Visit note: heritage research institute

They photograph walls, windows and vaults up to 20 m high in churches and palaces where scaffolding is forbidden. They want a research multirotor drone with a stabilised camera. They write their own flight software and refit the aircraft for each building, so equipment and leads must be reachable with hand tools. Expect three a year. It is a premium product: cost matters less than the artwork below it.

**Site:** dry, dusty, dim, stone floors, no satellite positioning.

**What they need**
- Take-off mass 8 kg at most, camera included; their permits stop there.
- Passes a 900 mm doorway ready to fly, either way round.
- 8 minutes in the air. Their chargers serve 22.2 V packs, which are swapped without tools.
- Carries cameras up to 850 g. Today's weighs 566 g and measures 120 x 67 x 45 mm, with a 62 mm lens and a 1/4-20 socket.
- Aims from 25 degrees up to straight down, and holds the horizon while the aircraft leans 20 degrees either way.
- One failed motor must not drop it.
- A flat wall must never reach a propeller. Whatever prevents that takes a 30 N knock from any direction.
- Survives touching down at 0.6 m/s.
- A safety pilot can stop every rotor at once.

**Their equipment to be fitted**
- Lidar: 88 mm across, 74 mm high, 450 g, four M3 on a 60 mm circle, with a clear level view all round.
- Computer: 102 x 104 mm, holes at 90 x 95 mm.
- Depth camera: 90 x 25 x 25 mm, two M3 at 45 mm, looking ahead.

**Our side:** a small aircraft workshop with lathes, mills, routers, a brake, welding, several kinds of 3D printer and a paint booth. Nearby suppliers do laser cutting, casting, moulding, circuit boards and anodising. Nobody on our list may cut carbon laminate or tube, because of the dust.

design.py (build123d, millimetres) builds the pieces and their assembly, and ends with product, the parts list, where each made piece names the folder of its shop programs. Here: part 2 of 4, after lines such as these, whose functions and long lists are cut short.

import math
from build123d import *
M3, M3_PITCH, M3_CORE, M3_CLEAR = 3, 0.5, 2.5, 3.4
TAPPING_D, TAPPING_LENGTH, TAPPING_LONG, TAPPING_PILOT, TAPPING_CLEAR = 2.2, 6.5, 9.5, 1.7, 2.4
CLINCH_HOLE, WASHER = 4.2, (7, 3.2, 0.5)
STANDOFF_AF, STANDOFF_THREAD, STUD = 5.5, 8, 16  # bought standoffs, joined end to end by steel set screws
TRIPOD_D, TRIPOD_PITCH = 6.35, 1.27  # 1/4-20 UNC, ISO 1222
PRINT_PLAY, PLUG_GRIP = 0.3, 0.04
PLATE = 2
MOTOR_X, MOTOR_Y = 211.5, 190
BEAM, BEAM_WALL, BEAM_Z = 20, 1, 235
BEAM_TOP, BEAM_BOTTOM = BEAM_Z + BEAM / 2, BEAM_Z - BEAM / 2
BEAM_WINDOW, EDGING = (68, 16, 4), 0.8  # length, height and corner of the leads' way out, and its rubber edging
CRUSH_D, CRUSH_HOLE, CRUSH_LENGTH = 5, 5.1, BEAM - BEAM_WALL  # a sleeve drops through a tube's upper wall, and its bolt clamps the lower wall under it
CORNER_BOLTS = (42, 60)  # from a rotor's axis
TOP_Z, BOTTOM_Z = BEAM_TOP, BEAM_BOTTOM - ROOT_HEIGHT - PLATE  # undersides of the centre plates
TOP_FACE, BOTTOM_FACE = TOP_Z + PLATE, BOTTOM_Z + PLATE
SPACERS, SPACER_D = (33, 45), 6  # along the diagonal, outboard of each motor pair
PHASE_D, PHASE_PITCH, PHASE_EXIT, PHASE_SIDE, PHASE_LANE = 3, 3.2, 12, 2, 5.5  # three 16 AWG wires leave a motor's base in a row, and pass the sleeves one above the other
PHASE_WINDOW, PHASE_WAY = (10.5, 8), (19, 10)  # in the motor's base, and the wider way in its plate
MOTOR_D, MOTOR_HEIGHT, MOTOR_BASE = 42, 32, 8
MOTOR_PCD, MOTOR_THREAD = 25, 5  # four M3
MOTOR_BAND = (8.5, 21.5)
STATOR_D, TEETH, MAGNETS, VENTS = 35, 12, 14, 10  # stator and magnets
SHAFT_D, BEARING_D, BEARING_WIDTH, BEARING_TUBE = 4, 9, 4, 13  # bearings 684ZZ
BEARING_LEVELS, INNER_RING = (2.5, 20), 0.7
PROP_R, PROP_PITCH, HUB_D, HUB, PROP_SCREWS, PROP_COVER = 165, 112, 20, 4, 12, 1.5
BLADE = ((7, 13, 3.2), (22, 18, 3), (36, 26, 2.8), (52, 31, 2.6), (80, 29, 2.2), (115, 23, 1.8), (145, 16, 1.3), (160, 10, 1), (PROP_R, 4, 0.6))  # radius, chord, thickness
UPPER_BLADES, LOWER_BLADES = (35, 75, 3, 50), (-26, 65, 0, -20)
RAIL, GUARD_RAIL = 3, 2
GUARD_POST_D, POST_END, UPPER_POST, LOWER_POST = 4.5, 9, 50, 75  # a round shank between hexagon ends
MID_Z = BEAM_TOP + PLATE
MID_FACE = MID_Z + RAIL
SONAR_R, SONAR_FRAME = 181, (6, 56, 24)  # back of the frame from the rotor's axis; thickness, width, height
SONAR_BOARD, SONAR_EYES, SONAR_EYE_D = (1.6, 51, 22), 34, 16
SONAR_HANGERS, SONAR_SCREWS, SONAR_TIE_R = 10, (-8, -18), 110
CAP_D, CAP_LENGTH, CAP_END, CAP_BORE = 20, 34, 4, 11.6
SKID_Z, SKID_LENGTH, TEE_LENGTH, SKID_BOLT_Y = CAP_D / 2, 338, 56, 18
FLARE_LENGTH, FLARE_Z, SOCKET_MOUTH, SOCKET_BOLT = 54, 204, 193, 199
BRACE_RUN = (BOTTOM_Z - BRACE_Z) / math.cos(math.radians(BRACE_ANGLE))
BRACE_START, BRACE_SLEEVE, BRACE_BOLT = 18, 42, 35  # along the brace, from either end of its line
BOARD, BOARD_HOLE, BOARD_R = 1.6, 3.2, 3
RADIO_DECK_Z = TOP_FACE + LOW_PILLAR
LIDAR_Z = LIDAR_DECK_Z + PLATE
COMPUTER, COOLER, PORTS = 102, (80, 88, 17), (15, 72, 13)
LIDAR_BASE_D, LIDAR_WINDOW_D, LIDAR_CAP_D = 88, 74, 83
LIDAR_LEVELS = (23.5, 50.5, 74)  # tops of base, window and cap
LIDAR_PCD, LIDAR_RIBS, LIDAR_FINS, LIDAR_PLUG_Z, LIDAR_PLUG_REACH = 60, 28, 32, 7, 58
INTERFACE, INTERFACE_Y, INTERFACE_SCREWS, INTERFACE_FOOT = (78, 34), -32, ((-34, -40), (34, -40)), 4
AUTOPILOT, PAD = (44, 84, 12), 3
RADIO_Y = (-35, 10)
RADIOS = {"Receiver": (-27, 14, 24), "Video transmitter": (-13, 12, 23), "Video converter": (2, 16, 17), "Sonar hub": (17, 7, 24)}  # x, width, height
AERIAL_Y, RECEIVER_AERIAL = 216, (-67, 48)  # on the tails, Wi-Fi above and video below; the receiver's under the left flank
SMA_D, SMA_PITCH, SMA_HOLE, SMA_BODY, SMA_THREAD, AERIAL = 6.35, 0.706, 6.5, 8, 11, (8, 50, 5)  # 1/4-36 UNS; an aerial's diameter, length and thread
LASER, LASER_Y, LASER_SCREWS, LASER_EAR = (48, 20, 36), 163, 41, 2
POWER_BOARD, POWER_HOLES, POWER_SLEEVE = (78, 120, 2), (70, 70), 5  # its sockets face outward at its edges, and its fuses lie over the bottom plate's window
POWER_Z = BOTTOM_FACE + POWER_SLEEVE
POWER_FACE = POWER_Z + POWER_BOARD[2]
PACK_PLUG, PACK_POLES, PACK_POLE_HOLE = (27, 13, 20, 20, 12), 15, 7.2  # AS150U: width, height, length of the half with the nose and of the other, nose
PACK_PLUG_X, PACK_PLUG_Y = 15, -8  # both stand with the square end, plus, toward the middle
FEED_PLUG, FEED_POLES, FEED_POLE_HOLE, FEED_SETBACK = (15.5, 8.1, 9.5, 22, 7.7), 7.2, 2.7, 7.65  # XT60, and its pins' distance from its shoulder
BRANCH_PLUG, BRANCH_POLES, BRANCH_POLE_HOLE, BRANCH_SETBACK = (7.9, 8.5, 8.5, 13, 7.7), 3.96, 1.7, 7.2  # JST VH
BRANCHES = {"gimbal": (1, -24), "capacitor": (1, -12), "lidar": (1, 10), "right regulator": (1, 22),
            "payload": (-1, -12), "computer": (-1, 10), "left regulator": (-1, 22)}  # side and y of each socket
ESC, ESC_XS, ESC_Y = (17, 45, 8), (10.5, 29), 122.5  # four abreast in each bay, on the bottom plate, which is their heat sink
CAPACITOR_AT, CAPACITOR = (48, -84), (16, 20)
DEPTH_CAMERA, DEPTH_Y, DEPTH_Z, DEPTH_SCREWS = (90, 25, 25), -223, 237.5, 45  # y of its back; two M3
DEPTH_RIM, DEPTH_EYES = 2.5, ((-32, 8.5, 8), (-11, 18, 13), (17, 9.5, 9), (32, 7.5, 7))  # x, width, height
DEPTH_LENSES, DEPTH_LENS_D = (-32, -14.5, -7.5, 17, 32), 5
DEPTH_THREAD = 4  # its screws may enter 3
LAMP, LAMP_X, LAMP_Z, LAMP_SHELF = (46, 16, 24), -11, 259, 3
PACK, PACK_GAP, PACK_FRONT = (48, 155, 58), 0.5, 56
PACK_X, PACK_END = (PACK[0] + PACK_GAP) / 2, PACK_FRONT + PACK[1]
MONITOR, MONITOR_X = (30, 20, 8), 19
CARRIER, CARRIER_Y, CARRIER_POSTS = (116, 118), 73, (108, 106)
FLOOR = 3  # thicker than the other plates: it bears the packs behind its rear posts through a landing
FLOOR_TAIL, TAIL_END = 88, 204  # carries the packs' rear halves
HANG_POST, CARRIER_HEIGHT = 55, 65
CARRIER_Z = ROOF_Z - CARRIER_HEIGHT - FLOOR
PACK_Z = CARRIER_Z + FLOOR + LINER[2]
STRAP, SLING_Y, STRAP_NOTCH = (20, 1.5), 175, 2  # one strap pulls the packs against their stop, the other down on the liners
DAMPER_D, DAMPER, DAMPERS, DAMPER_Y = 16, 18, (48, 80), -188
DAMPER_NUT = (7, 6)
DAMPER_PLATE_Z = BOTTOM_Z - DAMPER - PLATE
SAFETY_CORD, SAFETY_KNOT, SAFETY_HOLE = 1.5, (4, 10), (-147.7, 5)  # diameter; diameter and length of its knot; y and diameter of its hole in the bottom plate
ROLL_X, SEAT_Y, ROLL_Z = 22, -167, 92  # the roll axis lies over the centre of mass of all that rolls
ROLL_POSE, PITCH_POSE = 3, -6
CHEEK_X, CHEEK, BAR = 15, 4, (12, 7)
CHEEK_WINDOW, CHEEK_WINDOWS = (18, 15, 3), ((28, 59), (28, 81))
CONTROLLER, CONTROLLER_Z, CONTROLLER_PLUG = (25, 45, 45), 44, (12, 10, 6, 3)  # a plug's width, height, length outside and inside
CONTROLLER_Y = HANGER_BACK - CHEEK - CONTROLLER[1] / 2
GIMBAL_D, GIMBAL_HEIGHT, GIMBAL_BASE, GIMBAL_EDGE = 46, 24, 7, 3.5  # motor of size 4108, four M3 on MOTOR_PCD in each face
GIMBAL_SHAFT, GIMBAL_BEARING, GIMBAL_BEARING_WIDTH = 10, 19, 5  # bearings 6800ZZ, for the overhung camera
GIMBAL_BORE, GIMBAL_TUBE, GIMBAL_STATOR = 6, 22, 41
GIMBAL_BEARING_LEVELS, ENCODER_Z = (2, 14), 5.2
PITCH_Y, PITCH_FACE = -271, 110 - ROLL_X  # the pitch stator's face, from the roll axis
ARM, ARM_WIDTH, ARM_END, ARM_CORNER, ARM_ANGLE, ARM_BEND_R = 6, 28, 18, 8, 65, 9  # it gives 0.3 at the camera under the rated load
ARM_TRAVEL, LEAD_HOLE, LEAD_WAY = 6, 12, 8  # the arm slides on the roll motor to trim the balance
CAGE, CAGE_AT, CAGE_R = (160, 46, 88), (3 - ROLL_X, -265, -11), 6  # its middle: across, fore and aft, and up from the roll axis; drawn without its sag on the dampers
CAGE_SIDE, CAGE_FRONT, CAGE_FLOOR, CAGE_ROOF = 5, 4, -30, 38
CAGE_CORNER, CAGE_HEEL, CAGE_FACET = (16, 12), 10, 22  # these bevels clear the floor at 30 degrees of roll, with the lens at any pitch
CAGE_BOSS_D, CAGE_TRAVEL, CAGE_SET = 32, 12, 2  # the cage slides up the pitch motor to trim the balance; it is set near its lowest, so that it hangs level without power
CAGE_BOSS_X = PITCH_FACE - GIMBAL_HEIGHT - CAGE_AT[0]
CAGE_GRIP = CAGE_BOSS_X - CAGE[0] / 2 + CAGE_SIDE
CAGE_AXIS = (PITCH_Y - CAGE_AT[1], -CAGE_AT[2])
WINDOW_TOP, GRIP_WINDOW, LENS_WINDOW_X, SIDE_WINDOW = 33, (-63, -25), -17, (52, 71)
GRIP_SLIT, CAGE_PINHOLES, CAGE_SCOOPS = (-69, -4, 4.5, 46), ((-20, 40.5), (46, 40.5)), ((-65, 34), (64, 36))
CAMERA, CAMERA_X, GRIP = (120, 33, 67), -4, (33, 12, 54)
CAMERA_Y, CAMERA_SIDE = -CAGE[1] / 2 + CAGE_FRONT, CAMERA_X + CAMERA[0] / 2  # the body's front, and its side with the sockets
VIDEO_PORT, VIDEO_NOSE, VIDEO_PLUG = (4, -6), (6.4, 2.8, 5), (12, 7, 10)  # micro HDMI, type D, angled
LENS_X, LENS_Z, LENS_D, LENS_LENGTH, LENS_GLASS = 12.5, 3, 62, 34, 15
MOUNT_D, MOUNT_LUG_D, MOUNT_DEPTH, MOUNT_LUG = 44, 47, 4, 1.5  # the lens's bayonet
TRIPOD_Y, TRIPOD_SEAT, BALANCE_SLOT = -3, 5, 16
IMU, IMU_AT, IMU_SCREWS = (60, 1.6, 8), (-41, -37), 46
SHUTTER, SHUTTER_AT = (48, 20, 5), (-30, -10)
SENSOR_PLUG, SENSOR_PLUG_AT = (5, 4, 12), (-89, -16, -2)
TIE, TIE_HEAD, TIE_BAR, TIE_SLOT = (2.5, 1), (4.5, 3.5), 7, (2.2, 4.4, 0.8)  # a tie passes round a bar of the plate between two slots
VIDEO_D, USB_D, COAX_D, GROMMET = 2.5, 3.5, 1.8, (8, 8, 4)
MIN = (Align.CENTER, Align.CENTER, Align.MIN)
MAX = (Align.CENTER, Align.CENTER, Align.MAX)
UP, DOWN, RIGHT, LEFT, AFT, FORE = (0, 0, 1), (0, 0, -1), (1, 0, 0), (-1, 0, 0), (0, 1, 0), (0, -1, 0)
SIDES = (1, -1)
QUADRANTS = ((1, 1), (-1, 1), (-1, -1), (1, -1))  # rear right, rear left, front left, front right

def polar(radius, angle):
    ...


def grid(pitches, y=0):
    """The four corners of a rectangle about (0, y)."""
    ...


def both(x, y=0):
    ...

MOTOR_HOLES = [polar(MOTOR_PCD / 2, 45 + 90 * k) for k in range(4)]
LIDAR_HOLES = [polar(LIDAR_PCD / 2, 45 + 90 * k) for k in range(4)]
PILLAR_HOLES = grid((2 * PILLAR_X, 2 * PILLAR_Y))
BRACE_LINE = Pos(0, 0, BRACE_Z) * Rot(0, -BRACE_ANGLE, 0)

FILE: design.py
def make_camera_cage():
    wide, deep, high = CAGE
    front = Plane.XZ.offset(deep / 2)
    boss = Plane((CAGE_BOSS_X, CAGE_AXIS[0], CAGE_AXIS[1] + CAGE_SET - CAGE_TRAVEL / 2), x_dir=UP, z_dir=RIGHT)
    sill = CAGE_FLOOR + 1
    with BuildPart() as cage:
        with BuildSketch(front) as outline:
            Polygon((wide / 2, -high / 2), (wide / 2, high / 2), (-wide / 2, high / 2), (-wide / 2, CAGE_CORNER[1] - high / 2), (CAGE_CORNER[0] - wide / 2, -high / 2), align=None)
            fillet(outline.vertices(), CAGE_R)
        extrude(amount=-deep)
        fillet(cage.faces().sort_by(Axis.Y)[0].edges(), 2)
        split(bisect_by=Plane((0, deep / 2, CAGE_HEEL - high / 2), z_dir=(0, -1, 1)))
        split(bisect_by=Plane((-wide / 2, deep / 2, CAGE_FACET - high / 2), z_dir=(4, -3, 5)))
        with BuildSketch(front.offset(-CAGE_FRONT)):  # the camera goes in from behind, without its lens, with the cage pitched down
            with Locations((0, (CAGE_ROOF + CAGE_FLOOR) / 2)):
                RectangleRounded(wide - 2 * CAGE_SIDE, CAGE_ROOF - CAGE_FLOOR, 2)
        extrude(amount=-deep, mode=Mode.SUBTRACT)
        with BuildSketch(front.offset(-8)):  # pockets in the floor
            with Locations((-27, -37.5), (50, -37.5)):
                RectangleRounded(53, 9, 2)
        extrude(amount=-deep, mode=Mode.SUBTRACT)
        with BuildSketch(Plane.XY.offset(CAGE_FLOOR)):  # the trigger's leads come up here
            with Locations((-64, SHUTTER_AT[1] + 2)):
                RectangleRounded(17, 10, 2)
        extrude(amount=-high, mode=Mode.SUBTRACT)
        with Locations(*[(x, -deep / 2 - 22, z) for x, z in CAGE_SCOOPS]):
            Sphere(24, mode=Mode.SUBTRACT)
        with BuildSketch(front):
            with Locations(GRIP_SLIT[:2]):
                SlotOverall(GRIP_SLIT[3], GRIP_SLIT[2], rotation=90)
            with Locations(*CAGE_PINHOLES):
                Circle(TAPPING_PILOT / 2)
            with Locations((sum(GRIP_WINDOW) / 2, (WINDOW_TOP + CAGE_FLOOR - 1) / 2)):
                RectangleRounded(GRIP_WINDOW[1] - GRIP_WINDOW[0], WINDOW_TOP - CAGE_FLOOR + 1, 3)
            with Locations((sum(SIDE_WINDOW) / 2, (WINDOW_TOP + sill) / 2)):
                RectangleRounded(SIDE_WINDOW[1] - SIDE_WINDOW[0], WINDOW_TOP - sill, 1.5)
            with Locations((LENS_WINDOW_X, sill)):
                Rectangle(LENS_X - LENS_WINDOW_X, WINDOW_TOP - sill, align=(Align.MIN, Align.MIN))
            with Locations((LENS_X, LENS_Z)):
                Circle(LENS_D / 2 + 1)
                Polygon((22, 30), (34, 17), (34, 30), align=None)
                Polygon((22, -31), (34, -31), (34, -19), align=None)
        extrude(amount=-CAGE_FRONT, mode=Mode.SUBTRACT)
        with BuildSketch(Plane.YZ.offset(LENS_X)):  # the chin slopes away under the lens
            Polygon((-deep / 2, CAGE_FLOOR - 2), (-deep / 2, -high / 2), (-deep / 2 + 9, -high / 2), align=None)
        extrude(amount=24, both=True, mode=Mode.SUBTRACT)
        with BuildSketch(Plane.YZ.offset(-wide / 2)):  # for the battery door, and the key for the pitch motor's screws
            with Locations((-2, 6)):
                RectangleRounded(33, 48, 3)
        extrude(amount=CAGE_SIDE, mode=Mode.SUBTRACT)
        with BuildSketch(boss):
            SlotCenterToCenter(CAGE_TRAVEL, CAGE_BOSS_D)
        extrude(amount=wide / 2 - 1 - CAGE_BOSS_X)
        with BuildSketch(boss):
            SlotCenterToCenter(CAGE_TRAVEL, LEAD_WAY)
            with Locations(*MOTOR_HOLES):
                SlotCenterToCenter(CAGE_TRAVEL, M3_CLEAR)
        extrude(amount=-CAGE_GRIP, mode=Mode.SUBTRACT)
        with BuildSketch(Plane.YZ.offset(wide / 2)):  # the video lead is laid into this notch
            with Locations((deep / 2, VIDEO_PORT[1])):
                SlotOverall(12, VIDEO_D + PRINT_PLAY)
        extrude(amount=-CAGE_SIDE, mode=Mode.SUBTRACT)
        with BuildSketch(Plane.XY.offset(CAGE_FLOOR)):  # the camera is balanced fore and aft along this slot
            with Locations((LENS_X, TRIPOD_Y + 4)):
                SlotOverall(BALANCE_SLOT, TRIPOD_D + 0.45, rotation=90)
        extrude(amount=-TRIPOD_SEAT, mode=Mode.SUBTRACT)
        with BuildSketch(Plane.XY.offset(CAGE_FLOOR - TRIPOD_SEAT)):
            with Locations((LENS_X, TRIPOD_Y + 4)):
                SlotOverall(BALANCE_SLOT + 10, 17, rotation=90)
        extrude(amount=-high, mode=Mode.SUBTRACT)
        with Locations(*[Plane((IMU_AT[0] + x, -deep / 2, IMU_AT[1]), z_dir=FORE) for x, _ in both(IMU_SCREWS / 2)]):
            Hole(TAPPING_PILOT / 2, TAPPING_LENGTH)
    return cage.part


# ======== Bought: rotor motor and propeller

def make_motor_base():
    r = MOTOR_D / 2 - 1
    with BuildPart() as base:
        with BuildSketch(Plane.XZ):
            Polygon((0, 0), (r - 2, 0), (r, 2), (r, MOTOR_BASE), (r - 1.5, MOTOR_BASE), (r - 3, MOTOR_THREAD), (BEARING_TUBE / 2, MOTOR_THREAD),
                    (BEARING_TUBE / 2, BEARING_LEVELS[1] + BEARING_WIDTH), (0, BEARING_LEVELS[1] + BEARING_WIDTH), align=None)
        revolve(axis=Axis.Z)
        Cylinder(BEARING_D / 2 - 1, MOTOR_HEIGHT, align=MIN, mode=Mode.SUBTRACT)
        Cylinder(BEARING_D / 2, BEARING_LEVELS[0] + BEARING_WIDTH, align=MIN, mode=Mode.SUBTRACT)
        with Locations((0, 0, BEARING_LEVELS[1])):
            Cylinder(BEARING_D / 2, BEARING_WIDTH, align=MIN, mode=Mode.SUBTRACT)
        with BuildSketch():
            with PolarLocations(PHASE_EXIT, 4):
                RectangleRounded(*PHASE_WINDOW, 2)
            with Locations(*MOTOR_HOLES):
                Circle(M3 / 2)
        extrude(amount=MOTOR_THREAD, mode=Mode.SUBTRACT)
        with Locations((0, 0, MOTOR_THREAD)), PolarLocations(r, 8, 22.5):
            Box(6, 6, 2.6, mode=Mode.SUBTRACT)
    return base.part


def wound_stator(d, bore, teeth, low, high, overhang):
    """A laminated star with a coil on each tooth."""
    span = (d - bore) / 2
    with BuildPart() as stator:
        with BuildSketch(Plane.XY.offset(low)):
            Circle(d / 2)
            Circle(bore / 2, mode=Mode.SUBTRACT)
            with PolarLocations(bore / 2 + 2 + span / 2, teeth, 180 / teeth):
                Rectangle(span, 1, mode=Mode.SUBTRACT)
        extrude(amount=high - low)
        with Locations((0, 0, (low + high) / 2)), PolarLocations(bore / 2 + span * 0.6, teeth):
            Box(span * 0.55, 4.2 * (bore / 2 + span * 0.33) / teeth * 1.2, high - low + 2 * overhang)
    return stator.part


def make_motor_stator():
    return wound_stator(STATOR_D, BEARING_TUBE, TEETH, MOTOR_BAND[0], MOTOR_BAND[1], 1.5)


def bearing(bore, d, width):
    """A shielded ball bearing inside a bought motor; the shaft runs in its bore."""
    with BuildPart() as race:
        Cylinder(d / 2, width, align=MIN)
        Cylinder(bore / 2 + 0.03, width, align=MIN, mode=Mode.SUBTRACT)
        with BuildSketch(Plane.XY, Plane.XY.offset(width - 0.3)):
            Circle(d / 2 - 0.7)
            Circle(bore / 2 + INNER_RING, mode=Mode.SUBTRACT)
        extrude(amount=0.3, mode=Mode.SUBTRACT)
    return race.part


def make_motor_bearing():
    return bearing(SHAFT_D, BEARING_D, BEARING_WIDTH)


def make_motor_magnet_ring():
    with BuildPart() as ring:
        with BuildSketch(Plane.XY.offset(MOTOR_BAND[0])):
            Circle(MOTOR_D / 2)
            Circle(STATOR_D / 2 + 0.4, mode=Mode.SUBTRACT)
            with PolarLocations(STATOR_D / 2 + 1, MAGNETS):
                Rectangle(2.4, 1.4, mode=Mode.SUBTRACT)
        extrude(amount=MOTOR_BAND[1] - MOTOR_BAND[0])
    return ring.part


def make_motor_bell():
    """Thrust away from the base goes by the shaft's clip into one bearing's inner ring; thrust toward it, as on the lower motors, by the hub's shoulder into the other's."""
    r, low, top, shaft, shoulder = MOTOR_D / 2, MOTOR_BAND[1], MOTOR_HEIGHT, SHAFT_D / 2, BEARING_LEVELS[1] + BEARING_WIDTH
    with BuildPart() as bell:
        with BuildSketch(Plane.XZ):
            with BuildLine():
                ThreePointArc((r, low + 2), (r - 1.3, low + 6.2), (r - 5, top - 1))
                Polyline((r - 5, top - 1), (HUB_D / 2, top - 1), (HUB_D / 2, top), (shaft, top), (shaft, top + HUB), (0, top + HUB), (0, 0.8), (shaft, 0.8), (shaft, 1.7),
                         (shaft + 1, 1.7), (shaft + 1, 2.4), (shaft, 2.4), (shaft, shoulder), (shaft + INNER_RING, shoulder), (shaft + INNER_RING, top - 6),
                         (HUB_D / 2 - 1, top - 6), (HUB_D / 2, top - 2.5), (r - 5.5, top - 2.5), (r - 2, low + 4), (r - 1.5, low), (r, low), (r, low + 2))
            make_face()
        revolve(axis=Axis.Z)
        with PolarLocations(r - 2, VENTS):
            with Locations(Pos(0, 0, low + 5.5) * Rot(0, 65, 0)):
                Cylinder(2.6, 8, mode=Mode.SUBTRACT)
        with Locations(*[(x, 0, top) for x, _ in both(PROP_SCREWS / 2)]):
            Hole(M3 / 2, 6)
    return bell.part


def make_anticlockwise_propeller():
    """Two twisted blades on a flat hub whose middle is the origin."""
    with BuildPart() as blade:
        for radius, chord, thick in BLADE:
            twist = math.degrees(math.atan(PROP_PITCH / (2 * math.pi * radius))) * min(1, (radius - BLADE[0][0]) / 32)
            with BuildSketch(Plane.YZ.offset(radius)):
                with Locations(Rot(0, 0, twist)):
                    Ellipse(chord / 2, thick / 2)
        loft()
    with BuildPart() as prop:
        Cylinder(HUB_D / 2, HUB)
        with PolarLocations(0, 2):
            add(blade.part)
        Cylinder(SHAFT_D / 2 + 0.03, HUB, mode=Mode.SUBTRACT)
        with Locations(*both(PROP_SCREWS / 2)):
            Cylinder(1.6, HUB, mode=Mode.SUBTRACT)
    return prop.part


def make_clockwise_propeller():
    return mirror(make_anticlockwise_propeller(), Plane.XZ)


def make_propeller_cover():
    with BuildPart() as cover:
        with BuildSketch():
            Circle(HUB_D / 2 - 0.5)
            with Locations(*both(PROP_SCREWS / 2)):
                Circle(M3_CLEAR / 2, mode=Mode.SUBTRACT)
        extrude(amount=PROP_COVER)
    return cover.part


# ======== Bought: gimbal motor, dampers, camera

def make_gimbal_base():
    r = GIMBAL_D / 2
    with BuildPart() as base:
        Cylinder(r, GIMBAL_BASE, align=MIN)
        fillet(base.edges().group_by(Axis.Z)[0], GIMBAL_EDGE)
        with Locations((0, 0, GIMBAL_BASE)):
            Hole(r - 1.5, GIMBAL_BASE - ENCODER_Z)
        Cylinder(GIMBAL_TUBE / 2, GIMBAL_BEARING_LEVELS[1] + GIMBAL_BEARING_WIDTH, align=MIN)
        Cylinder(GIMBAL_BEARING / 2 - 1, GIMBAL_HEIGHT, align=MIN, mode=Mode.SUBTRACT)
        Cylinder(GIMBAL_BEARING / 2, GIMBAL_BEARING_LEVELS[0] + GIMBAL_BEARING_WIDTH, align=MIN, mode=Mode.SUBTRACT)
        with Locations((0, 0, GIMBAL_BEARING_LEVELS[1])):
            Cylinder(GIMBAL_BEARING / 2, GIMBAL_BEARING_WIDTH, align=MIN, mode=Mode.SUBTRACT)
        with Locations(*MOTOR_HOLES):
            Cylinder(M3 / 2, MOTOR_THREAD, align=MIN, mode=Mode.SUBTRACT)
    return base.part


def make_gimbal_encoder():
    with BuildPart() as board:
        with BuildSketch(Plane.XY.offset(ENCODER_Z)):
            Circle(GIMBAL_D / 2 - 2)
            Circle(GIMBAL_TUBE / 2, mode=Mode.SUBTRACT)
        extrude(amount=1)
        with Locations((0, 0, ENCODER_Z + 1)), PolarLocations(GIMBAL_D / 2 - 5, 2, 0, 180):
            Box(4, 5, 1, align=MIN)
    return board.part


def make_gimbal_stator():
    return wound_stator(GIMBAL_STATOR, GIMBAL_TUBE, 18, 9.5, 17.5, 1)


def make_gimbal_bearing():
    return bearing(GIMBAL_SHAFT, GIMBAL_BEARING, GIMBAL_BEARING_WIDTH)


def make_gimbal_bell():
    r, top, shaft, gap = GIMBAL_D / 2, GIMBAL_HEIGHT, GIMBAL_SHAFT / 2, GIMBAL_STATOR / 2 + 0.4
    shoulder = GIMBAL_BEARING_LEVELS[1] + GIMBAL_BEARING_WIDTH
    with BuildPart() as bell:
        with BuildSketch(Plane.XZ) as half:
            Polygon((GIMBAL_BORE / 2, 1), (shaft + INNER_RING, 1), (shaft + INNER_RING, 1.9), (shaft, 1.9), (shaft, shoulder), (shaft + INNER_RING, shoulder), (shaft + INNER_RING, top - 4.5),
                    (gap, top - 4.5), (gap, GIMBAL_BASE + 0.5), (r, GIMBAL_BASE + 0.5), (r, top), (GIMBAL_BORE / 2, top), align=None)
            fillet(half.vertices().group_by(Axis.X)[-1].sort_by(Axis.Y)[-1], GIMBAL_EDGE)
        revolve(axis=Axis.Z)
        with Locations(*[(x, y, top) for x, y in MOTOR_HOLES]):
            Hole(M3 / 2, 4.5)
    return bell.part


def make_gimbal_controller():
    """Two sockets in each side."""
    with BuildPart() as controller:
        add(case(CONTROLLER))
        with Locations(*[Plane((side * CONTROLLER[0] / 2, y - CONTROLLER_Y, z - CONTROLLER_Z), x_dir=AFT, z_dir=(side, 0, 0)) for side in SIDES for y, z in CHEEK_WINDOWS]):
            Box(CONTROLLER_PLUG[0] - 2, CONTROLLER_PLUG[1] - 2, CONTROLLER_PLUG[3], align=MAX, mode=Mode.SUBTRACT)
    return controller.part


def small_plug(body, nose):
    """Its body stands on z = 0, and its nose goes into the socket below."""
    with BuildPart() as plug:
        add(case(body, 1))
        Box(nose[0], nose[1] + 2 * PLUG_GRIP, nose[2], align=MAX)
    return plug.part


def make_sensor_plug():
    """A pair of plugs in the sensor's lead, which runs along z."""
    with BuildPart() as plug:
        Box(*SENSOR_PLUG)
        Cylinder(0.8, SENSOR_PLUG[2], mode=Mode.SUBTRACT)
    return plug.part


def make_damper():
    with BuildPart() as damper:
        with BuildSketch(Plane.XZ):
            with BuildLine():
                Polyline((5, 2.5), (6, 2), (6, 0), (0, 0), (0, DAMPER), (6, DAMPER), (6, DAMPER - 2), (5, DAMPER - 2.5))
                ThreePointArc((5, DAMPER - 2.5), (DAMPER_D / 2, DAMPER / 2), (5, 2.5))
            make_face()
        revolve(axis=Axis.Z)
        with Locations((0, 0, 0), (0, 0, DAMPER)):
            Cylinder(DAMPER_NUT[0] / 2, 2 * DAMPER_NUT[1], mode=Mode.SUBTRACT)
    return damper.part


def make_safety_cord():
    """A loop through the bottom plate, whose upper face is z = 0, and round the hanger's rear bar; it is slack, to leave the dampers free."""
    low, turn = DAMPER_PLATE_Z - BAR[1] - 2.5 - BOTTOM_FACE, DAMPER_PLATE_Z + PLATE + 1 - BOTTOM_FACE
    front, rear = -168, -133
    with BuildPart() as cord:
        with BuildSketch(Plane.YZ):
            inside = Polygon((front, low), (rear, low), (rear, turn), (-150, 0), (-154.2, 0), (front, turn), align=None)
            offset(amount=SAFETY_CORD)
            add(inside, mode=Mode.SUBTRACT)
        extrude(amount=SAFETY_CORD / 2, both=True)
        with Locations((0, front - SAFETY_CORD / 2, (low + turn) / 2)):
            Cylinder(SAFETY_KNOT[0] / 2, SAFETY_KNOT[1])
    return cord.part


def make_damper_nut():
    """Bonded into each end of the rubber."""
    with BuildPart() as nut:
        Cylinder(DAMPER_NUT[0] / 2, DAMPER_NUT[1], align=MIN)
        Cylinder(M3 / 2, MOTOR_THREAD, align=MIN, mode=Mode.SUBTRACT)
    return nut.part


def make_lead_bush():
    with BuildPart() as bush:
        Cylinder(LEAD_HOLE / 2 + 1.5, 1, align=MIN)
        Cylinder(LEAD_HOLE / 2 + 0.1, ARM, align=MAX)
        Cylinder(LEAD_HOLE / 2 - 1, 2 * ARM, mode=Mode.SUBTRACT)
    return bush.part


def edging(window, wall):
    """A rubber channel round an opening's edge; z = 0 is the wall's outer face."""
    length, height, r = window

    def outline(more):
        return Circle(r + more) if length == 2 * r else RectangleRounded(length + 2 * more, height + 2 * more, r + more)

    with BuildPart() as channel:
        for z, depth, more in ((0, EDGING, EDGING), (0, -wall, 0), (-wall, -EDGING, EDGING)):
            with BuildSketch(Plane.XY.offset(z)):
                add(outline(more))
                add(outline(-EDGING), mode=Mode.SUBTRACT)
            extrude(amount=depth)
    return channel.part


def cable_tie(width, thick, *leads, head=(0, -1)):
    """Drawn tight round a bar whose face is z = 0, and round the leads (x, z, diameter) that run along y; head: the side that its lock lies on, as (x, z)."""
    with BuildSketch() as bundle:
        Rectangle(width, thick, align=(Align.CENTER, Align.MAX))
        for x, z, d in leads:
            with Locations((x, z)):
                RegularPolygon(d / 2, 8, major_radius=False, rotation=22.5)
    with BuildPart() as tie:
        with BuildSketch(Plane.XZ):
            inside = Polygon(*hull([(v.X, v.Y) for v in bundle.vertices()]), align=None)
            offset(amount=TIE[1])
            add(inside, mode=Mode.SUBTRACT)
        extrude(amount=TIE[0] / 2, both=True)
        with Locations(Plane((head[0] * width / 2, 0, (head[1] - 1) * thick / 2), z_dir=(head[0], 0, head[1]))):
            Box(TIE_HEAD[0], TIE_HEAD[0], TIE_HEAD[1], align=MIN)
    return tie.part


def hull(points):
    """The corners that a taut band round the points touches."""
    chain = []
    for run in (sorted(points), sorted(points, reverse=True)):
        half = []
        for point in map(Vector, run):
            while len(half) > 1 and (half[-1] - half[-2]).cross(point - half[-1]).Z < 1e-6:
                half.pop()
            half.append(point)
        chain += half[:-1]
    return chain


def make_aerial_socket():
    """An angled SMA bulkhead socket; z = 0 is the plate's inner face."""
    with BuildPart() as socket:
        Box(SMA_BODY, SMA_BODY, SMA_BODY, align=MAX)
        Cylinder(SMA_D / 2, SMA_THREAD, align=MIN)
    return socket.part


def make_aerial():
    d, length, thread = AERIAL
    with BuildPart() as aerial:
        with BuildSketch():
            RegularPolygon(d / 2, 6, major_radius=False)
        extrude(amount=d)
        Cylinder(d / 2 - 0.2, length, align=MIN)
        fillet(aerial.edges().group_by(Axis.Z)[-1], 3)
        Cylinder(SMA_D / 2, thread, align=MIN, mode=Mode.SUBTRACT)
    return aerial.part


def make_camera_body():
    """In the cage's coordinates."""
    wide, deep, high = CAMERA
    grip_x = sum(GRIP_WINDOW) / 2
    with BuildPart() as body:
        with Locations((CAMERA_X, CAMERA_Y + deep / 2, CAGE_FLOOR)):
            Box(wide, deep, high - 4, align=MIN)
        fillet(body.edges().filter_by(Axis.Z), 4)
        with BuildSketch(Plane.XY.offset(CAGE_FLOOR)):
            with Locations((grip_x, CAMERA_Y)):
                RectangleRounded(GRIP[0], 2 * GRIP[1], GRIP[1] - 1)
        extrude(amount=GRIP[2])
        fillet(body.faces().filter_by(Plane.XY).sort_by(Axis.Y)[0].edges().filter_by(lambda e: e.center().Z > 0 and e.center().Y < CAMERA_Y - 1), 2)
        with Locations((grip_x, CAMERA_Y - 3, CAGE_FLOOR + GRIP[2])):  # shutter button
            Cylinder(6, 4, align=MIN)
        with Locations((grip_x - 6, 4, CAGE_FLOOR + high - 4), (grip_x + 14, 2, CAGE_FLOOR + high - 4)):  # dials
            Cylinder(8, 4, align=MIN)
        with Locations((40, CAMERA_Y + deep + 4, 23)):  # eyepiece
            Box(28, 8, 18)
        with Locations((14, CAMERA_Y + deep + 1.5, -8)):  # screen
            Box(74, 3, 42)
        with Locations(Plane((43, CAMERA_Y, 29.5), z_dir=FORE)):  # focusing lamp
            Cylinder(2.5, 1.5, align=MIN)
            Cylinder(1.3, 1.5, align=MIN, mode=Mode.SUBTRACT)
        with Locations(Plane((CAMERA_SIDE, *VIDEO_PORT), x_dir=AFT, z_dir=RIGHT)):
            Box(*VIDEO_NOSE, align=MAX, mode=Mode.SUBTRACT)
        with Locations((LENS_X, TRIPOD_Y, CAGE_FLOOR)):
            Cylinder(TRIPOD_D / 2, 6, align=MIN, mode=Mode.SUBTRACT)
        with Locations(Plane((LENS_X, CAMERA_Y, LENS_Z), z_dir=FORE)):
            Hole(MOUNT_D / 2, MOUNT_DEPTH)
            with Locations((0, 0, -MOUNT_DEPTH)):
                Cylinder(MOUNT_LUG_D / 2, MOUNT_LUG, align=MIN, mode=Mode.SUBTRACT)
    return body.part


def make_camera_lens():
    r, end = LENS_D / 2, LENS_LENGTH
    with BuildPart() as lens:
        with BuildSketch(Plane.XZ):
            Polygon((0, -MOUNT_DEPTH), (MOUNT_LUG_D / 2, -MOUNT_DEPTH), (MOUNT_LUG_D / 2, MOUNT_LUG - MOUNT_DEPTH), (MOUNT_D / 2, MOUNT_LUG - MOUNT_DEPTH), (MOUNT_D / 2, 0),
                    (r, 0), (r, 12), (r - 1, 12.5), (r - 1, 14), (r - 0.3, 14.5), (r - 0.3, 27), (r - 2, 29), (r - 2, end - 1), (r - 3, end), (21, end), (21, end - 2.5),
                    (19, end - 2.5), (19, end), (16, end), (15, end - 2), (12, end - 2), (11, end - 3.5), (LENS_GLASS / 2, end - 5), (LENS_GLASS / 2, end - 8), (0, end - 8), align=None)
        revolve(axis=Axis.Z)
    return lens.part


def make_lens_glass():
    with BuildPart() as glass:
        with BuildSketch(Plane.XZ.shift_origin((0, 0, LENS_LENGTH - 8))):
            with BuildLine():
                Polyline((0, 4), (0, 0), (LENS_GLASS / 2, 0), (LENS_GLASS / 2, 2.5))
                TangentArc((0, 4), (LENS_GLASS / 2, 2.5), tangent=(1, 0))
            make_face()
        revolve(axis=Axis.Z)
    return glass.part


def make_tripod_screw():
    with BuildPart() as screw:
        Cylinder(7.5, 4, align=MIN)
        Cylinder(TRIPOD_D / 2, TRIPOD_SEAT + 4.5, align=MAX)
        with Locations((0, 0, 4)):
            Box(15, 1.8, 2, align=MAX, mode=Mode.SUBTRACT)
    return screw.part


def make_camera_imu():
    with BuildPart() as board:
        with BuildSketch(Plane.XZ):
            SlotOverall(IMU[0], IMU[2])
            with Locations(*both(IMU_SCREWS / 2)):
                Circle(TAPPING_CLEAR / 2, mode=Mode.SUBTRACT)
        extrude(amount=IMU[1])
        with Locations((0, -IMU[1] - 0.5), (-12, -IMU[1] - 0.5)):
            Box(5, 1, 5)
    return board.part


# ======== Bought: lidar

def make_lidar_base():
    r, top, window = LIDAR_BASE_D / 2, LIDAR_LEVELS[0], LIDAR_WINDOW_D / 2
    with BuildPart() as rib:
        with BuildSketch(Plane.XZ):
            Polygon((window - 1, 0), (r, 0), (r, 11), (r - 2, 17), (window + 1, top - 0.5), (window - 1, top - 0.5), align=None)
        extrude(amount=2.2, both=True)
    with BuildPart() as base:
        Cone(window + 2.5, window + 0.5, top, align=MIN)
        with PolarLocations(0, LIDAR_RIBS):
            add(rib.part)
        with Locations((0, 0, top)):
            Hole(window - 3, top - 7)
        Cylinder(4, top + 2, align=MIN)  # the head's spindle
        with Locations(*LIDAR_HOLES):
            Cylinder(M3 / 2, MOTOR_THREAD, align=MIN, mode=Mode.SUBTRACT)
    return base.part


def make_lidar_plug():
    with BuildPart() as plug:
        with BuildSketch(Plane.XZ):
            Polygon((1.8, LIDAR_BASE_D / 2), (6, LIDAR_BASE_D / 2), (6, LIDAR_PLUG_REACH - 7), (4, LIDAR_PLUG_REACH), (1.8, LIDAR_PLUG_REACH), align=None)
        revolve(axis=Axis.Z)
    return plug.part


def make_lidar_window():
    with BuildPart() as window:
        with BuildSketch(Plane.XY.offset(LIDAR_LEVELS[0])):
            Circle(LIDAR_WINDOW_D / 2)
            Circle(LIDAR_WINDOW_D / 2 - 2, mode=Mode.SUBTRACT)
        extrude(amount=LIDAR_LEVELS[1] - LIDAR_LEVELS[0])
    return window.part


def make_lidar_cap():
    r, low, top, window = LIDAR_CAP_D / 2, LIDAR_LEVELS[1], LIDAR_LEVELS[2], LIDAR_WINDOW_D / 2
    with BuildPart() as fin:
        with BuildSketch(Plane.XZ):
            Polygon((14, low + 4), (window + 1, low + 3), (r - 0.5, low + 5), (r, top), (14, top), align=None)
        extrude(amount=1.2, both=True)
    with BuildPart() as cap:
        with BuildSketch(Plane.XZ):
            Polygon((0, low), (window + 0.5, low), (window + 1.5, low + 6), (16, low + 14), (16, top - 1), (0, top - 1), align=None)
        revolve(axis=Axis.Z)
        with PolarLocations(0, LIDAR_FINS):
            add(fin.part)
    return cap.part


def make_lidar_board():
    """The main board in the base, with its processor and memory."""
    with BuildPart() as board:
        with BuildSketch(Plane.XY.offset(7)):
            Circle(LIDAR_WINDOW_D / 2 - 4)
            Circle(4, mode=Mode.SUBTRACT)
        extrude(amount=BOARD)
        with Locations((0, 0, 7 + BOARD)), PolarLocations(20, 3):
            Box(15, 15, 1.5, align=MIN)
    return board.part


def make_lidar_stator():
    return wound_stator(34, 8, 12, 14, 17, 1)


def make_lidar_head():
    """Magnet ring, rotor board and the optics block with its two lenses."""
    with BuildPart() as head:
        with BuildSketch(Plane.XZ):
            Polygon((17.5, 13.5), (20, 13.5), (20, 19.5), (32, 19.5), (32, 21), (7, 21), (7, 27), (0, 27), (0, 26), (4.05, 26), (4.05, 19.5), (17.5, 19.5), align=None)
        revolve(axis=Axis.Z)
        with Locations((0, 4, 27)):
            Box(42, 34, 21, align=MIN)
        with Locations(*[Plane((x, -13, 37.5), z_dir=FORE) for x, _ in both(10.5)]):
            Cylinder(9.5, 13, align=MIN)
    return head.part


def make_lidar_interface():
    """Hangs under the deck, whose underside is z = 0, on two tapped feet."""
    with BuildPart() as board:
        with Locations((0, INTERFACE_Y, -INTERFACE_FOOT)):
            Box(*INTERFACE, BOARD, align=MAX)
            with Locations((0, 0, -BOARD)):
                for x, size in ((-29, (16, 22, 13)), (-11, (9, 14, 11)), (12, (10, 12, 9)), (28, (14, 30, 7))):  # network, supply, sync and sensor sockets
                    with Locations((x, 0)):
                        Box(*size, align=MAX)
        with Locations(*INTERFACE_SCREWS):
            Cylinder(3, INTERFACE_FOOT, align=MAX)
            Hole(M3 / 2, MOTOR_THREAD)
    return board.part


# ======== Bought: computer, sensors, power

def case(size, r=2):
    """A small boxed unit that stands on z = 0."""
    with BuildPart() as box:
        with BuildSketch():
            RectangleRounded(size[0], size[1], r)
        extrude(amount=size[2])
        chamfer(box.edges().group_by(Axis.Z)[-1], min(r / 2, 1))
    return box.part


def make_computer_board():
    with BuildPart() as board:
        with BuildSketch():
            RectangleRounded(COMPUTER, COMPUTER + 2, 3)
            with Locations(*PILLAR_HOLES):
                Circle(BOARD_HOLE / 2, mode=Mode.SUBTRACT)
        extrude(amount=BOARD)
        with Locations((0, 22), (0, -14)):  # memory and drive
            Box(68, 28, 4, align=MAX)
    return board.part


def make_computer_cooler():
    with BuildPart() as cooler:
        with BuildSketch():
            RectangleRounded(*COOLER[:2], 6)
        extrude(amount=COOLER[2])
        with BuildSketch(Plane.XY.offset(COOLER[2])):  # the fan's inlet
            with Locations((0, -6)):
                Circle(24)
                Circle(11, mode=Mode.SUBTRACT)
        extrude(amount=-8, mode=Mode.SUBTRACT)
        with Locations((0, COOLER[1] / 2, COOLER[2] / 2)), GridLocations(5, 0, 13, 1):  # its outlet
            Box(3, 16, 11, mode=Mode.SUBTRACT)
    return cooler.part


def make_computer_ports():
    with BuildPart() as ports:
        Box(*PORTS, align=MAX)
        with Locations((PORTS[0] / 2, 0, -PORTS[2] / 2)), GridLocations(0, 18, 1, 4):
            Box(4, 13, 6, mode=Mode.SUBTRACT)
    return ports.part


def make_autopilot():
    return case(AUTOPILOT, 4)


def radio(name):
    _, wide, high = RADIOS[name]
    return case((wide, RADIO_Y[1] - RADIO_Y[0], high), 1)


def make_speed_controller():
    with BuildPart() as esc:
        with BuildSketch():
            RectangleRounded(*ESC[:2], 2)
        extrude(amount=ESC[2])
        with Locations((0, 0, ESC[2])), GridLocations(3.5, 0, 4, 1):  # heat sink
            Box(2, ESC[1] - 12, 2, align=MAX, mode=Mode.SUBTRACT)
    return esc.part


def make_capacitor():
    with BuildPart() as can:
        Cylinder(CAPACITOR[0] / 2, CAPACITOR[1], align=MIN)
        fillet(can.edges().filter_by(GeomType.CIRCLE), 1)
    return can.part


def make_depth_camera():
    """Its back is y = 0."""
    wide, deep, high = DEPTH_CAMERA
    with BuildPart() as camera:
        with BuildSketch(Plane.XZ):
            SlotOverall(wide, high)
        extrude(amount=deep)
        fillet(camera.edges().group_by(Axis.Y)[0], 1)
        fillet(camera.edges().group_by(Axis.Y)[-1], 3)
        with BuildSketch(Plane.XZ.offset(deep)):
            SlotOverall(wide - 2 * DEPTH_RIM, high - 2 * DEPTH_RIM)
        extrude(amount=-2, mode=Mode.SUBTRACT)
        with BuildSketch(Plane.XZ.offset(deep - 2)):  # the rims of colour camera, imagers and projector
            for x, *size in DEPTH_EYES:
                with Locations((x, 0)):
                    SlotOverall(*size)
            with Locations(*[(x, 0) for x in DEPTH_LENSES]):
                Circle(DEPTH_LENS_D / 2, mode=Mode.SUBTRACT)
        extrude(amount=1.6)
        with Locations(*[Plane((x, 0, 0), z_dir=AFT) for x, _ in both(DEPTH_SCREWS / 2)]):
            Hole(M3 / 2, DEPTH_THREAD)
    return camera.part


def make_depth_glass():
    wide, deep, high = DEPTH_CAMERA
    with BuildPart() as glass:
        with BuildSketch(Plane.XZ.offset(deep - 2)):
            SlotOverall(wide - 2 * DEPTH_RIM, high - 2 * DEPTH_RIM)
            for x, *size in DEPTH_EYES:
                with Locations((x, 0)):
                    SlotOverall(*size, mode=Mode.SUBTRACT)
        extrude(amount=1.5)
    return glass.part


def make_depth_lens():
    with BuildPart() as lens:
        Cylinder(DEPTH_LENS_D / 2, 1.4, align=MIN)
    return lens.part


def make_lamp_housing():
    """A clear box with an air slot below; its back wall carries the lamp's board."""
    with BuildPart() as housing:
        add(case(LAMP, 4))
        with BuildSketch(Plane.XY.offset(1.5)):
            RectangleRounded(LAMP[0] - 3, LAMP[1] - 3, 2.5)
        extrude(amount=LAMP[2] - 3, mode=Mode.SUBTRACT)
        Box(LAMP[0] - 14, 6, 1.5, align=MIN, mode=Mode.SUBTRACT)
    return housing.part


def make_lamp_board():
    """Stands against the housing's back wall, with a row of driver chips under the LEDs."""
    with BuildPart() as board:
        Box(LAMP[0] - 8, BOARD, LAMP[2] - 5, align=(Align.CENTER, Align.MAX, Align.CENTER))
        with Locations((0, -BOARD - 0.75, -5.5)), GridLocations(12, 0, 3, 1):
            Box(8, 1.5, 4)
    return board.part


def make_lamp_led():
    with BuildPart() as led:
        Cylinder(4, 5, align=MIN)
        fillet(led.edges().group_by(Axis.Z)[-1], 3)
    return led.part


def make_depth_plug():
    """The angled USB plug; x = 0 is the camera's end."""
    with BuildPart() as plug:
        with BuildSketch(Plane.XZ):
            Rectangle(16, 12, align=(Align.MAX, Align.CENTER))
            with Locations((2, 0)):
                Rectangle(4, 12)
            with Locations((DEPTH_CAMERA[2] / 2, 0)):
                Circle(DEPTH_CAMERA[2] / 2, mode=Mode.SUBTRACT)
        extrude(amount=4, both=True)
    return plug.part


def make_point_laser():
    wide, deep, high = LASER
    with BuildPart() as laser:
        with BuildSketch():
            RectangleRounded(wide, deep, 3)
            with Locations(*both(LASER_SCREWS / 2)):
                Circle(M3_CLEAR / 2, mode=Mode.SUBTRACT)
        extrude(amount=LASER_EAR)
        Box(wide - 14, deep, 16, align=MIN)
        with Locations(*both(8.5)):
            Cylinder(8, high, align=MIN)
            with Locations((0, 0, high)):
                Hole(6.5, 3)
    return laser.part


def make_sonar():
    """The board's face is x = 0, and the top of its frame z = 0."""
    middle = -SONAR_FRAME[2] / 2
    with BuildPart() as sonar:
        with BuildSketch(Plane.YZ):
            with Locations((0, middle)):
                RectangleRounded(*SONAR_BOARD[1:], 1.5)
            with Locations(*[(0, z) for z in SONAR_SCREWS]):
                Circle(TAPPING_CLEAR / 2, mode=Mode.SUBTRACT)
        extrude(amount=-SONAR_BOARD[0])
    return sonar.part


def make_sonar_eye():
    with BuildPart() as eye:
        Cylinder(SONAR_EYE_D / 2, 9, align=MIN)
        with Locations((0, 0, 9)):
            Hole(SONAR_EYE_D / 2 - 1.5, 1)
    return eye.part


def make_pack():
    with BuildPart() as pack:
        Box(*PACK, align=(Align.CENTER, Align.MIN, Align.MIN))
        fillet(pack.edges().filter_by(Axis.Y), 4)
    return pack.part

def keyed_outline(size, wall=0):
    """The minus pole lies at the chamfered end, toward +x, and the plus pole at the square end."""
    with BuildSketch() as outline:
        Rectangle(size[0] - 2 * wall, size[1] - 2 * wall)
        chamfer(outline.vertices().group_by(Axis.X)[-1], size[1] / 4 - wall / 2)
    return outline.sketch


def nosed_half(size):
    """The live half of a pair of plugs, with its contacts sunk in a nose; the two meet at z = 0."""
    with BuildPart() as half:
        extrude(keyed_outline(size), -size[2])
        extrude(keyed_outline(size, 1 - PLUG_GRIP), size[4])
    return half.part


def shrouded_half(size):
    with BuildPart() as half:
        extrude(keyed_outline(size), size[3])
        extrude(keyed_outline(size, 1), size[4], mode=Mode.SUBTRACT)
    return half.part


def make_pack_strap():
    """From an eye on one rear post round both packs' ends to the other."""
    post_x, post_y = CARRIER_POSTS[0] / 2, CARRIER_Y + CARRIER_POSTS[1] / 2
    right = [(post_x + STANDOFF_AF / 2, post_y), (PACK_X + PACK[0] / 2, PACK_END)]
    with BuildPart() as strap:
        with BuildSketch():
            inside = Polygon(*right, *[(-x, y) for x, y in reversed(right)], align=None)
            offset(amount=STRAP[1])
            add(inside, mode=Mode.SUBTRACT)
            split(bisect_by=Plane((0, post_y, 0), z_dir=AFT))
            with Locations(*both(post_x, post_y)):
                RegularPolygon(STANDOFF_AF / 2 + STRAP[1], 6, major_radius=False, rotation=30)
                RegularPolygon(STANDOFF_AF / 2, 6, major_radius=False, rotation=30, mode=Mode.SUBTRACT)
        extrude(amount=STRAP[0] / 2, both=True)
    return strap.part


def make_pack_sling():
    """Goes round both packs and the floor's tail, whose underside is z = 0."""
    side, low = PACK_X + PACK[0] / 2, PACK_Z - CARRIER_Z
    right = [(FLOOR_TAIL / 2 - STRAP_NOTCH, 0), (side, low), (side, low + PACK[2])]
    with BuildPart() as sling:
        with BuildSketch(Plane.XZ):
            inside = Polygon(*right, *[(-x, z) for x, z in reversed(right)], align=None)
            offset(amount=STRAP[1])
            add(inside, mode=Mode.SUBTRACT)
        extrude(amount=STRAP[0] / 2, both=True)
    return sling.part


def make_foot_cap():
    """The skid's end is z = 0."""
    r = CAP_D / 2
    with BuildPart() as cap:
        with BuildSketch(Plane.XZ) as half:
            Polygon((0, 0), (CAP_BORE / 2, 0), (CAP_BORE / 2, CAP_END - CAP_LENGTH), (r - 2, CAP_END - CAP_LENGTH), (r - 2, -21), (r, -21), (r, CAP_END), (0, CAP_END), align=None)
            fillet(half.vertices().group_by(Axis.X)[-1], 1.8)
            with Locations((r, -13)):  # groove round the tread
                Circle(1.2, mode=Mode.SUBTRACT)
        revolve(axis=Axis.Z)
    return cap.part


# ======== Standard parts

def cap_screw(length):
    """ISO 4762, M3."""
    with BuildPart() as screw:
        Cylinder(2.75, 3, align=MIN)
        Cylinder(M3 / 2, length, align=MAX)
        with BuildSketch(Plane.XY.offset(3)):
            RegularPolygon(1.25, 6, major_radius=False)
        extrude(amount=-1.6, mode=Mode.SUBTRACT)
    return screw.part


def button_screw(length):
    """ISO 7380, M3."""
    with BuildPart() as screw:
        with BuildSketch(Plane.XZ):
            with BuildLine():
                Polyline((1.3, 1.65), (0, 1.65), (0, -length), (M3 / 2, -length), (M3 / 2, 0), (2.85, 0), (2.85, 0.25))
                RadiusArc((2.85, 0.25), (1.3, 1.65), -3)
            make_face()
        revolve(axis=Axis.Z)
        with BuildSketch(Plane.XY.offset(1.65)):
            RegularPolygon(1, 6, major_radius=False)
        extrude(amount=-1.1, mode=Mode.SUBTRACT)
    return screw.part


def tapping_screw(length):
    """Pan head, forming its own thread."""
    with BuildPart() as screw:
        with BuildSketch(Plane.XZ):
            Polygon((0, -length), (0.2, -length), (TAPPING_D / 2, 1.8 - length), (TAPPING_D / 2, 0), (2.1, 0), (2.1, 1), (1.4, 1.8), (0, 1.8), align=None)
        revolve(axis=Axis.Z)
        with Locations((0, 0, 1.8)), PolarLocations(0, 2, 0, 180):
            Box(2, 0.5, 1, align=MAX, mode=Mode.SUBTRACT)
    return screw.part


def hexagon_screw(length):
    """ISO 4017, M3."""
    with BuildPart() as screw:
        with BuildSketch():
            RegularPolygon(2.75, 6, major_radius=False)
        extrude(amount=2)
        Cylinder(M3 / 2, length, align=MAX)
    return screw.part


def make_stud():
    """ISO 4026, M3."""
    with BuildPart() as screw:
        Cylinder(M3 / 2, STUD, align=MAX)
        with BuildSketch():
            RegularPolygon(0.75, 6, major_radius=False)
        extrude(amount=-2, mode=Mode.SUBTRACT)
    return screw.part


def standoff(length, shank=None):
    """A hexagon, tapped M3 at both ends, with its flats toward x; a guard's post is round between its ends."""
    with BuildPart() as post:
        with BuildSketch(*([Plane.XY, Plane.XY.offset(length - POST_END)] if shank else [Plane.XY])):
            RegularPolygon(STANDOFF_AF / 2, 6, major_radius=False, rotation=30)
        extrude(amount=POST_END if shank else length)
        if shank:
            Cylinder(shank / 2, length, align=MIN)
        with Locations((0, 0, 0), (0, 0, length)):
            Cylinder(M3 / 2, 2 * STANDOFF_THREAD, mode=Mode.SUBTRACT)
    return post.part


def make_clinch_nut():
    with BuildPart() as nut:
        Cylinder(3.15, 1.5, align=MIN)
        Cylinder(CLINCH_HOLE / 2, 0.9, align=MAX)
        Cylinder(M3 / 2, 4, mode=Mode.SUBTRACT)
    return nut.part


def make_aerial_nut():
    with BuildPart() as nut:
        with BuildSketch():
            RegularPolygon(SMA_BODY / 2, 6, major_radius=False)
            Circle(SMA_D / 2, mode=Mode.SUBTRACT)
        extrude(amount=PLATE)
    return nut.part


def make_lock_nut():
    with BuildPart() as nut:
        with BuildSketch():
            RegularPolygon(2.75, 6, major_radius=False)
        extrude(amount=2.4)
        with Locations((0, 0, 2.4)):
            Cone(2.6, 2.2, 1.6, align=MIN)
        Cylinder(M3 / 2, 4, align=MIN, mode=Mode.SUBTRACT)
    return nut.part


def sleeve(d, bore, length, align=MIN):
    with BuildPart() as bush:
        Cylinder(d / 2, length, align=align)
        Cylinder(bore / 2, length, align=align, mode=Mode.SUBTRACT)
    return bush.part


# ======== Where things stand

def at(x, y, z, way=UP):
    """A place whose z points that way: to a screw's head, or away from the face that a nut stands on."""
    return Plane((x, y, z), z_dir=way).location


def on(points, z, way=UP):
    return [at(x, y, z, way) for x, y in points]


FLIP = Rot(180, 0, 0)
CORNERS = [Pos(sx * MOTOR_X, sy * MOTOR_Y) * Rot(0, 0, 90 * k) for k, (sx, sy) in enumerate(QUADRANTS)]
FLANKS = [Pos(side * MOTOR_X, 0) * Rot(0, 0, 90 - 90 * side) for side in SIDES]  # right, left; +x is outboard
SEATS = [c * Pos(0, 0, TOP_FACE) for c in CORNERS] + [c * Pos(0, 0, BEAM_BOTTOM - PLATE) * FLIP for c in CORNERS]  # four upper motors, then four lower
BLADES = [Pos(seat.position) * Rot(0, 0, angle) for seat, angle in zip(SEATS, UPPER_BLADES + LOWER_BLADES)]
BELLS = [*BLADES[:4], *[blade * FLIP for blade in BLADES[4:]]]
HUBS = [blade * Pos(0, 0, (MOTOR_HEIGHT + HUB / 2) * (1 if k < 4 else -1)) for k, blade in enumerate(BLADES)]
ANTICLOCKWISE, CLOCKWISE = (0, 2, 5, 7), (1, 3, 4, 6)
SPACER_HOLES = [polar(r, 45) for r in SPACERS]
SONARS = [c * Rot(0, 0, 45) * Pos(SONAR_R, 0, MID_Z) for c in CORNERS]
TOP_TIER, LOW_TIER = MID_FACE + UPPER_POST, MID_Z - LOWER_POST - GUARD_RAIL
BRACE_HEAD = BRACE_LINE * Pos(0, 0, BRACE_RUN)
SKID = Pos(0, 0, SKID_Z) * Rot(90, 0, 0)
LEG_BOLTS = [Plane((0, 0, SOCKET_BOLT), z_dir=RIGHT).location, BRACE_HEAD * Plane((0, 0, -BRACE_BOLT), z_dir=FORE).location]
LIDAR = Pos(0, 0, LIDAR_Z)
LAMP_BACK = Pos(LAMP_X, DEPTH_Y + LAMP[1] - 1.5, LAMP_Z + LAMP[2] / 2)
ESCS = [(sx * x, sy * ESC_Y) for x in ESC_XS for sx, sy in QUADRANTS]  # the upper motors' four, then the lower ones'
FEED_Z, BRANCH_Z = POWER_FACE + FEED_PLUG[1] / 2, POWER_FACE + BRANCH_PLUG[1] / 2
FEEDS = [Plane((sx * x, sy * POWER_BOARD[1] / 2, FEED_Z), x_dir=(sy, 0, 0), z_dir=(0, sy, 0)).location for x in ESC_XS for sx, sy in QUADRANTS]
OUTLETS = [Plane((side * POWER_BOARD[0] / 2, y, BRANCH_Z), x_dir=(0, -side, 0), z_dir=(side, 0, 0)).location for side, y in BRANCHES.values()]
INLETS = [Pos(side * PACK_PLUG_X, PACK_PLUG_Y, POWER_Z - PACK_PLUG[3]) * Rot(0, 0, 90 - 90 * side) for side in SIDES]
AERIALS = [at(0, AERIAL_Y, BOTTOM_FACE, DOWN), at(*RECEIVER_AERIAL, BOTTOM_FACE, DOWN), at(0, AERIAL_Y, TOP_Z)]  # video, receiver, Wi-Fi
CARRIER_CORNERS = grid(CARRIER_POSTS, CARRIER_Y)
WALL_Z, MONITOR_Z = CARRIER_Z + FLOOR + CARRIER_HEIGHT / 2, PACK_Z + 2 + MONITOR[1] / 2
CONTROLLER_PLUGS = [Plane((side * CONTROLLER[0] / 2, SEAT_Y + y, ROLL_Z + z), x_dir=AFT, z_dir=(side, 0, 0)).location for side in SIDES for y, z in CHEEK_WINDOWS]
ROLL = Pos(ROLL_X, 0, ROLL_Z) * Rot(0, ROLL_POSE, 0)
ROLL_STATOR = Pos(ROLL_X, SEAT_Y, ROLL_Z) * Rot(90, 0, 0)
ROLL_BELL = ROLL * Pos(0, SEAT_Y, 0) * Rot(90, 0, 0)
PITCH_MOTOR = ROLL * Pos(PITCH_FACE, PITCH_Y, 0) * Rot(0, -90, 0)
PITCH_BELL = PITCH_MOTOR * Rot(0, 0, -PITCH_POSE)
CRADLE = ROLL * Pos(0, PITCH_Y, 0) * Rot(PITCH_POSE, 0, 0) * Pos(CAGE_AT[0], -CAGE_AXIS[0], -CAGE_AXIS[1])
LENS = CRADLE * at(LENS_X, CAMERA_Y, LENS_Z, FORE)


def moved(place, x, y, z):
    return tuple(round(v, 2) for v in (place * Pos(x, y, z)).position)


def heading(place, way):
    return tuple(round(v, 5) for v in (place * Pos(*way)).position - place.position)


# ======== Cables

def lead(d, finish, *line):
    """A cable along a line of corners, each rounded to 3.6 diameters. A corner on a moving body is (x, y, z, body)."""
    spots, bodies = [Vector(p[:3]) for p in line], [p[3] if len(p) > 3 else "frame" for p in line]
    ways = [(b - a).normalized() for a, b in zip(spots, spots[1:])]
    through = [(bodies[0], spots[0], ways[0])]
    for body, spot, come, go in zip(bodies[1:], spots[1:], ways, ways[1:]):
        half, radius = math.radians(come.get_angle(go)) / 2, 3.6 * d
        through.append((body, spot - come * radius * math.tan(half), come))
        if half > 0.4:
            through.append((body, spot + (go - come).normalized() * radius * (1 / math.cos(half) - 1), (come + go).normalized()))
        through.append((body, spot + go * radius * math.tan(half), go))
    through.append((bodies[-1], spots[-1], ways[-1]))
    return {"d": d, "finish": finish + (" rubber" if finish == "black" else " plastic"), "through": [[body, [round(v, 2) for v in spot], [round(v, 3) for v in way]] for body, spot, way in through]}


def wires(d, apart, *line, finishes=("red", "black")):
    """Single wires side by side: supply and return, unless more are named. apart leads from each to the one before it at the start, and turns with the line."""
    spots, shifts = [Vector(p) for p in line], [Vector(apart)]
    ways = [(b - a).normalized() for a, b in zip(spots, spots[1:])]
    for come, go in zip(ways, ways[1:] + ways[-1:]):
        shifts.append(shifts[-1] - come * shifts[-1].dot(come + go) / come.dot(come + go))
    middle = (len(finishes) - 1) / 2
    return [lead(d, finish, *[tuple(spot + shift * (middle - k)) for spot, shift in zip(spots, shifts)]) for k, finish in enumerate(finishes)]


THREE_WIRE, FOUR_WIRE, PHASES = ("orange", "red", "black"), ("red", "black", "white", "yellow"), ("black",) * 3
PILOT_X, PILOT_Y, PILOT_Z = AUTOPILOT[0] / 2, AUTOPILOT[1] / 2, TOP_FACE + PAD + 6
OUTLET_X = POWER_BOARD[0] / 2 + BRANCH_PLUG[3]


def corner_cables(sx, sy):
    """One corner's six phase wires, the supply and signal of its two speed controllers, and its sonar's lead."""
    def here(*line):
        return [(sx * x, sy * y, z) for x, y, z in line]

    esc_out, esc_in, esc_z, plug_end = ESC_Y + ESC[1] / 2, ESC_Y - ESC[1] / 2, BOTTOM_FACE + ESC[2] / 2 + 0.5, POWER_BOARD[1] / 2 + FEED_PLUG[3]
    coil, lane_x, cables = MOTOR_BAND[0] - 1.5, MOTOR_X - CORNER_BOLTS[0] + CRUSH_D, []
    for side, esc_x, out_x, signal_x in ((1, ESC_XS[0], ESC_XS[0], 10.5), (-1, ESC_XS[1], 25, 14)):  # the upper motor's wires take the far lane, the lower one's the near lane
        for k, finish in zip((-1, 0, 1), PHASES):
            x, z, rank = MOTOR_X - PHASE_EXIT - k * PHASE_PITCH, BEAM_Z + side * (k * PHASE_PITCH - PHASE_SIDE), side * k
            y, lane, end_x = MOTOR_Y + side * PHASE_SIDE, MOTOR_Y + side * PHASE_LANE, esc_x + 5 * rank
            cables.append(lead(PHASE_D, finish, *here((x, y, BEAM_Z + side * (BEAM / 2 + PLATE + coil)), (x, y, z), (lane_x, lane, z), (out_x, lane, z), (out_x, 166 - 2 * rank, z),
                                                     (end_x, 153 - rank, esc_z), (end_x, esc_out, esc_z))))
        cables += wires(3.5, (-sy * FEED_POLES, 0, 0), *here((esc_x, plug_end, FEED_Z), (esc_x, plug_end + 4, FEED_Z), (esc_x, esc_in - 4, esc_z), (esc_x, esc_in, esc_z)))
        cables.append(lead(1.5, "white", *here((esc_x, esc_in, esc_z + 2), (esc_x, esc_in - 5, esc_z + 2), (esc_x, 87, 236), (signal_x, 70, 236), (signal_x, 70, PILOT_Z), (signal_x, PILOT_Y, PILOT_Z))))
    back, far = polar(SONAR_R - SONAR_BOARD[0], 45)[0], MOTOR_Y + PHASE_LANE
    hub_x, hub_z = RADIOS["Sonar hub"][0], RADIO_DECK_Z + 16 - 3 * sx
    return cables + [
        lead(2, "black", *here((MOTOR_X + back, MOTOR_Y + back, MID_Z - 4), (MOTOR_X + back - 10, MOTOR_Y + back - 10, MID_Z - 1), (MOTOR_X + 52, MOTOR_Y + 52, MID_Z - 1), (MOTOR_X + 30, MOTOR_Y + 42, 241),
                               (MOTOR_X - 19, MOTOR_Y + 14, 241), (MOTOR_X - 29, far, 241), (4, far, 241), (4, 130, 241), (22, 80, 241), (22, 64, 241), (22, 64, hub_z)),
             (hub_x, sy * 48, hub_z), (hub_x, RADIO_Y[sy > 0], hub_z)),
    ]
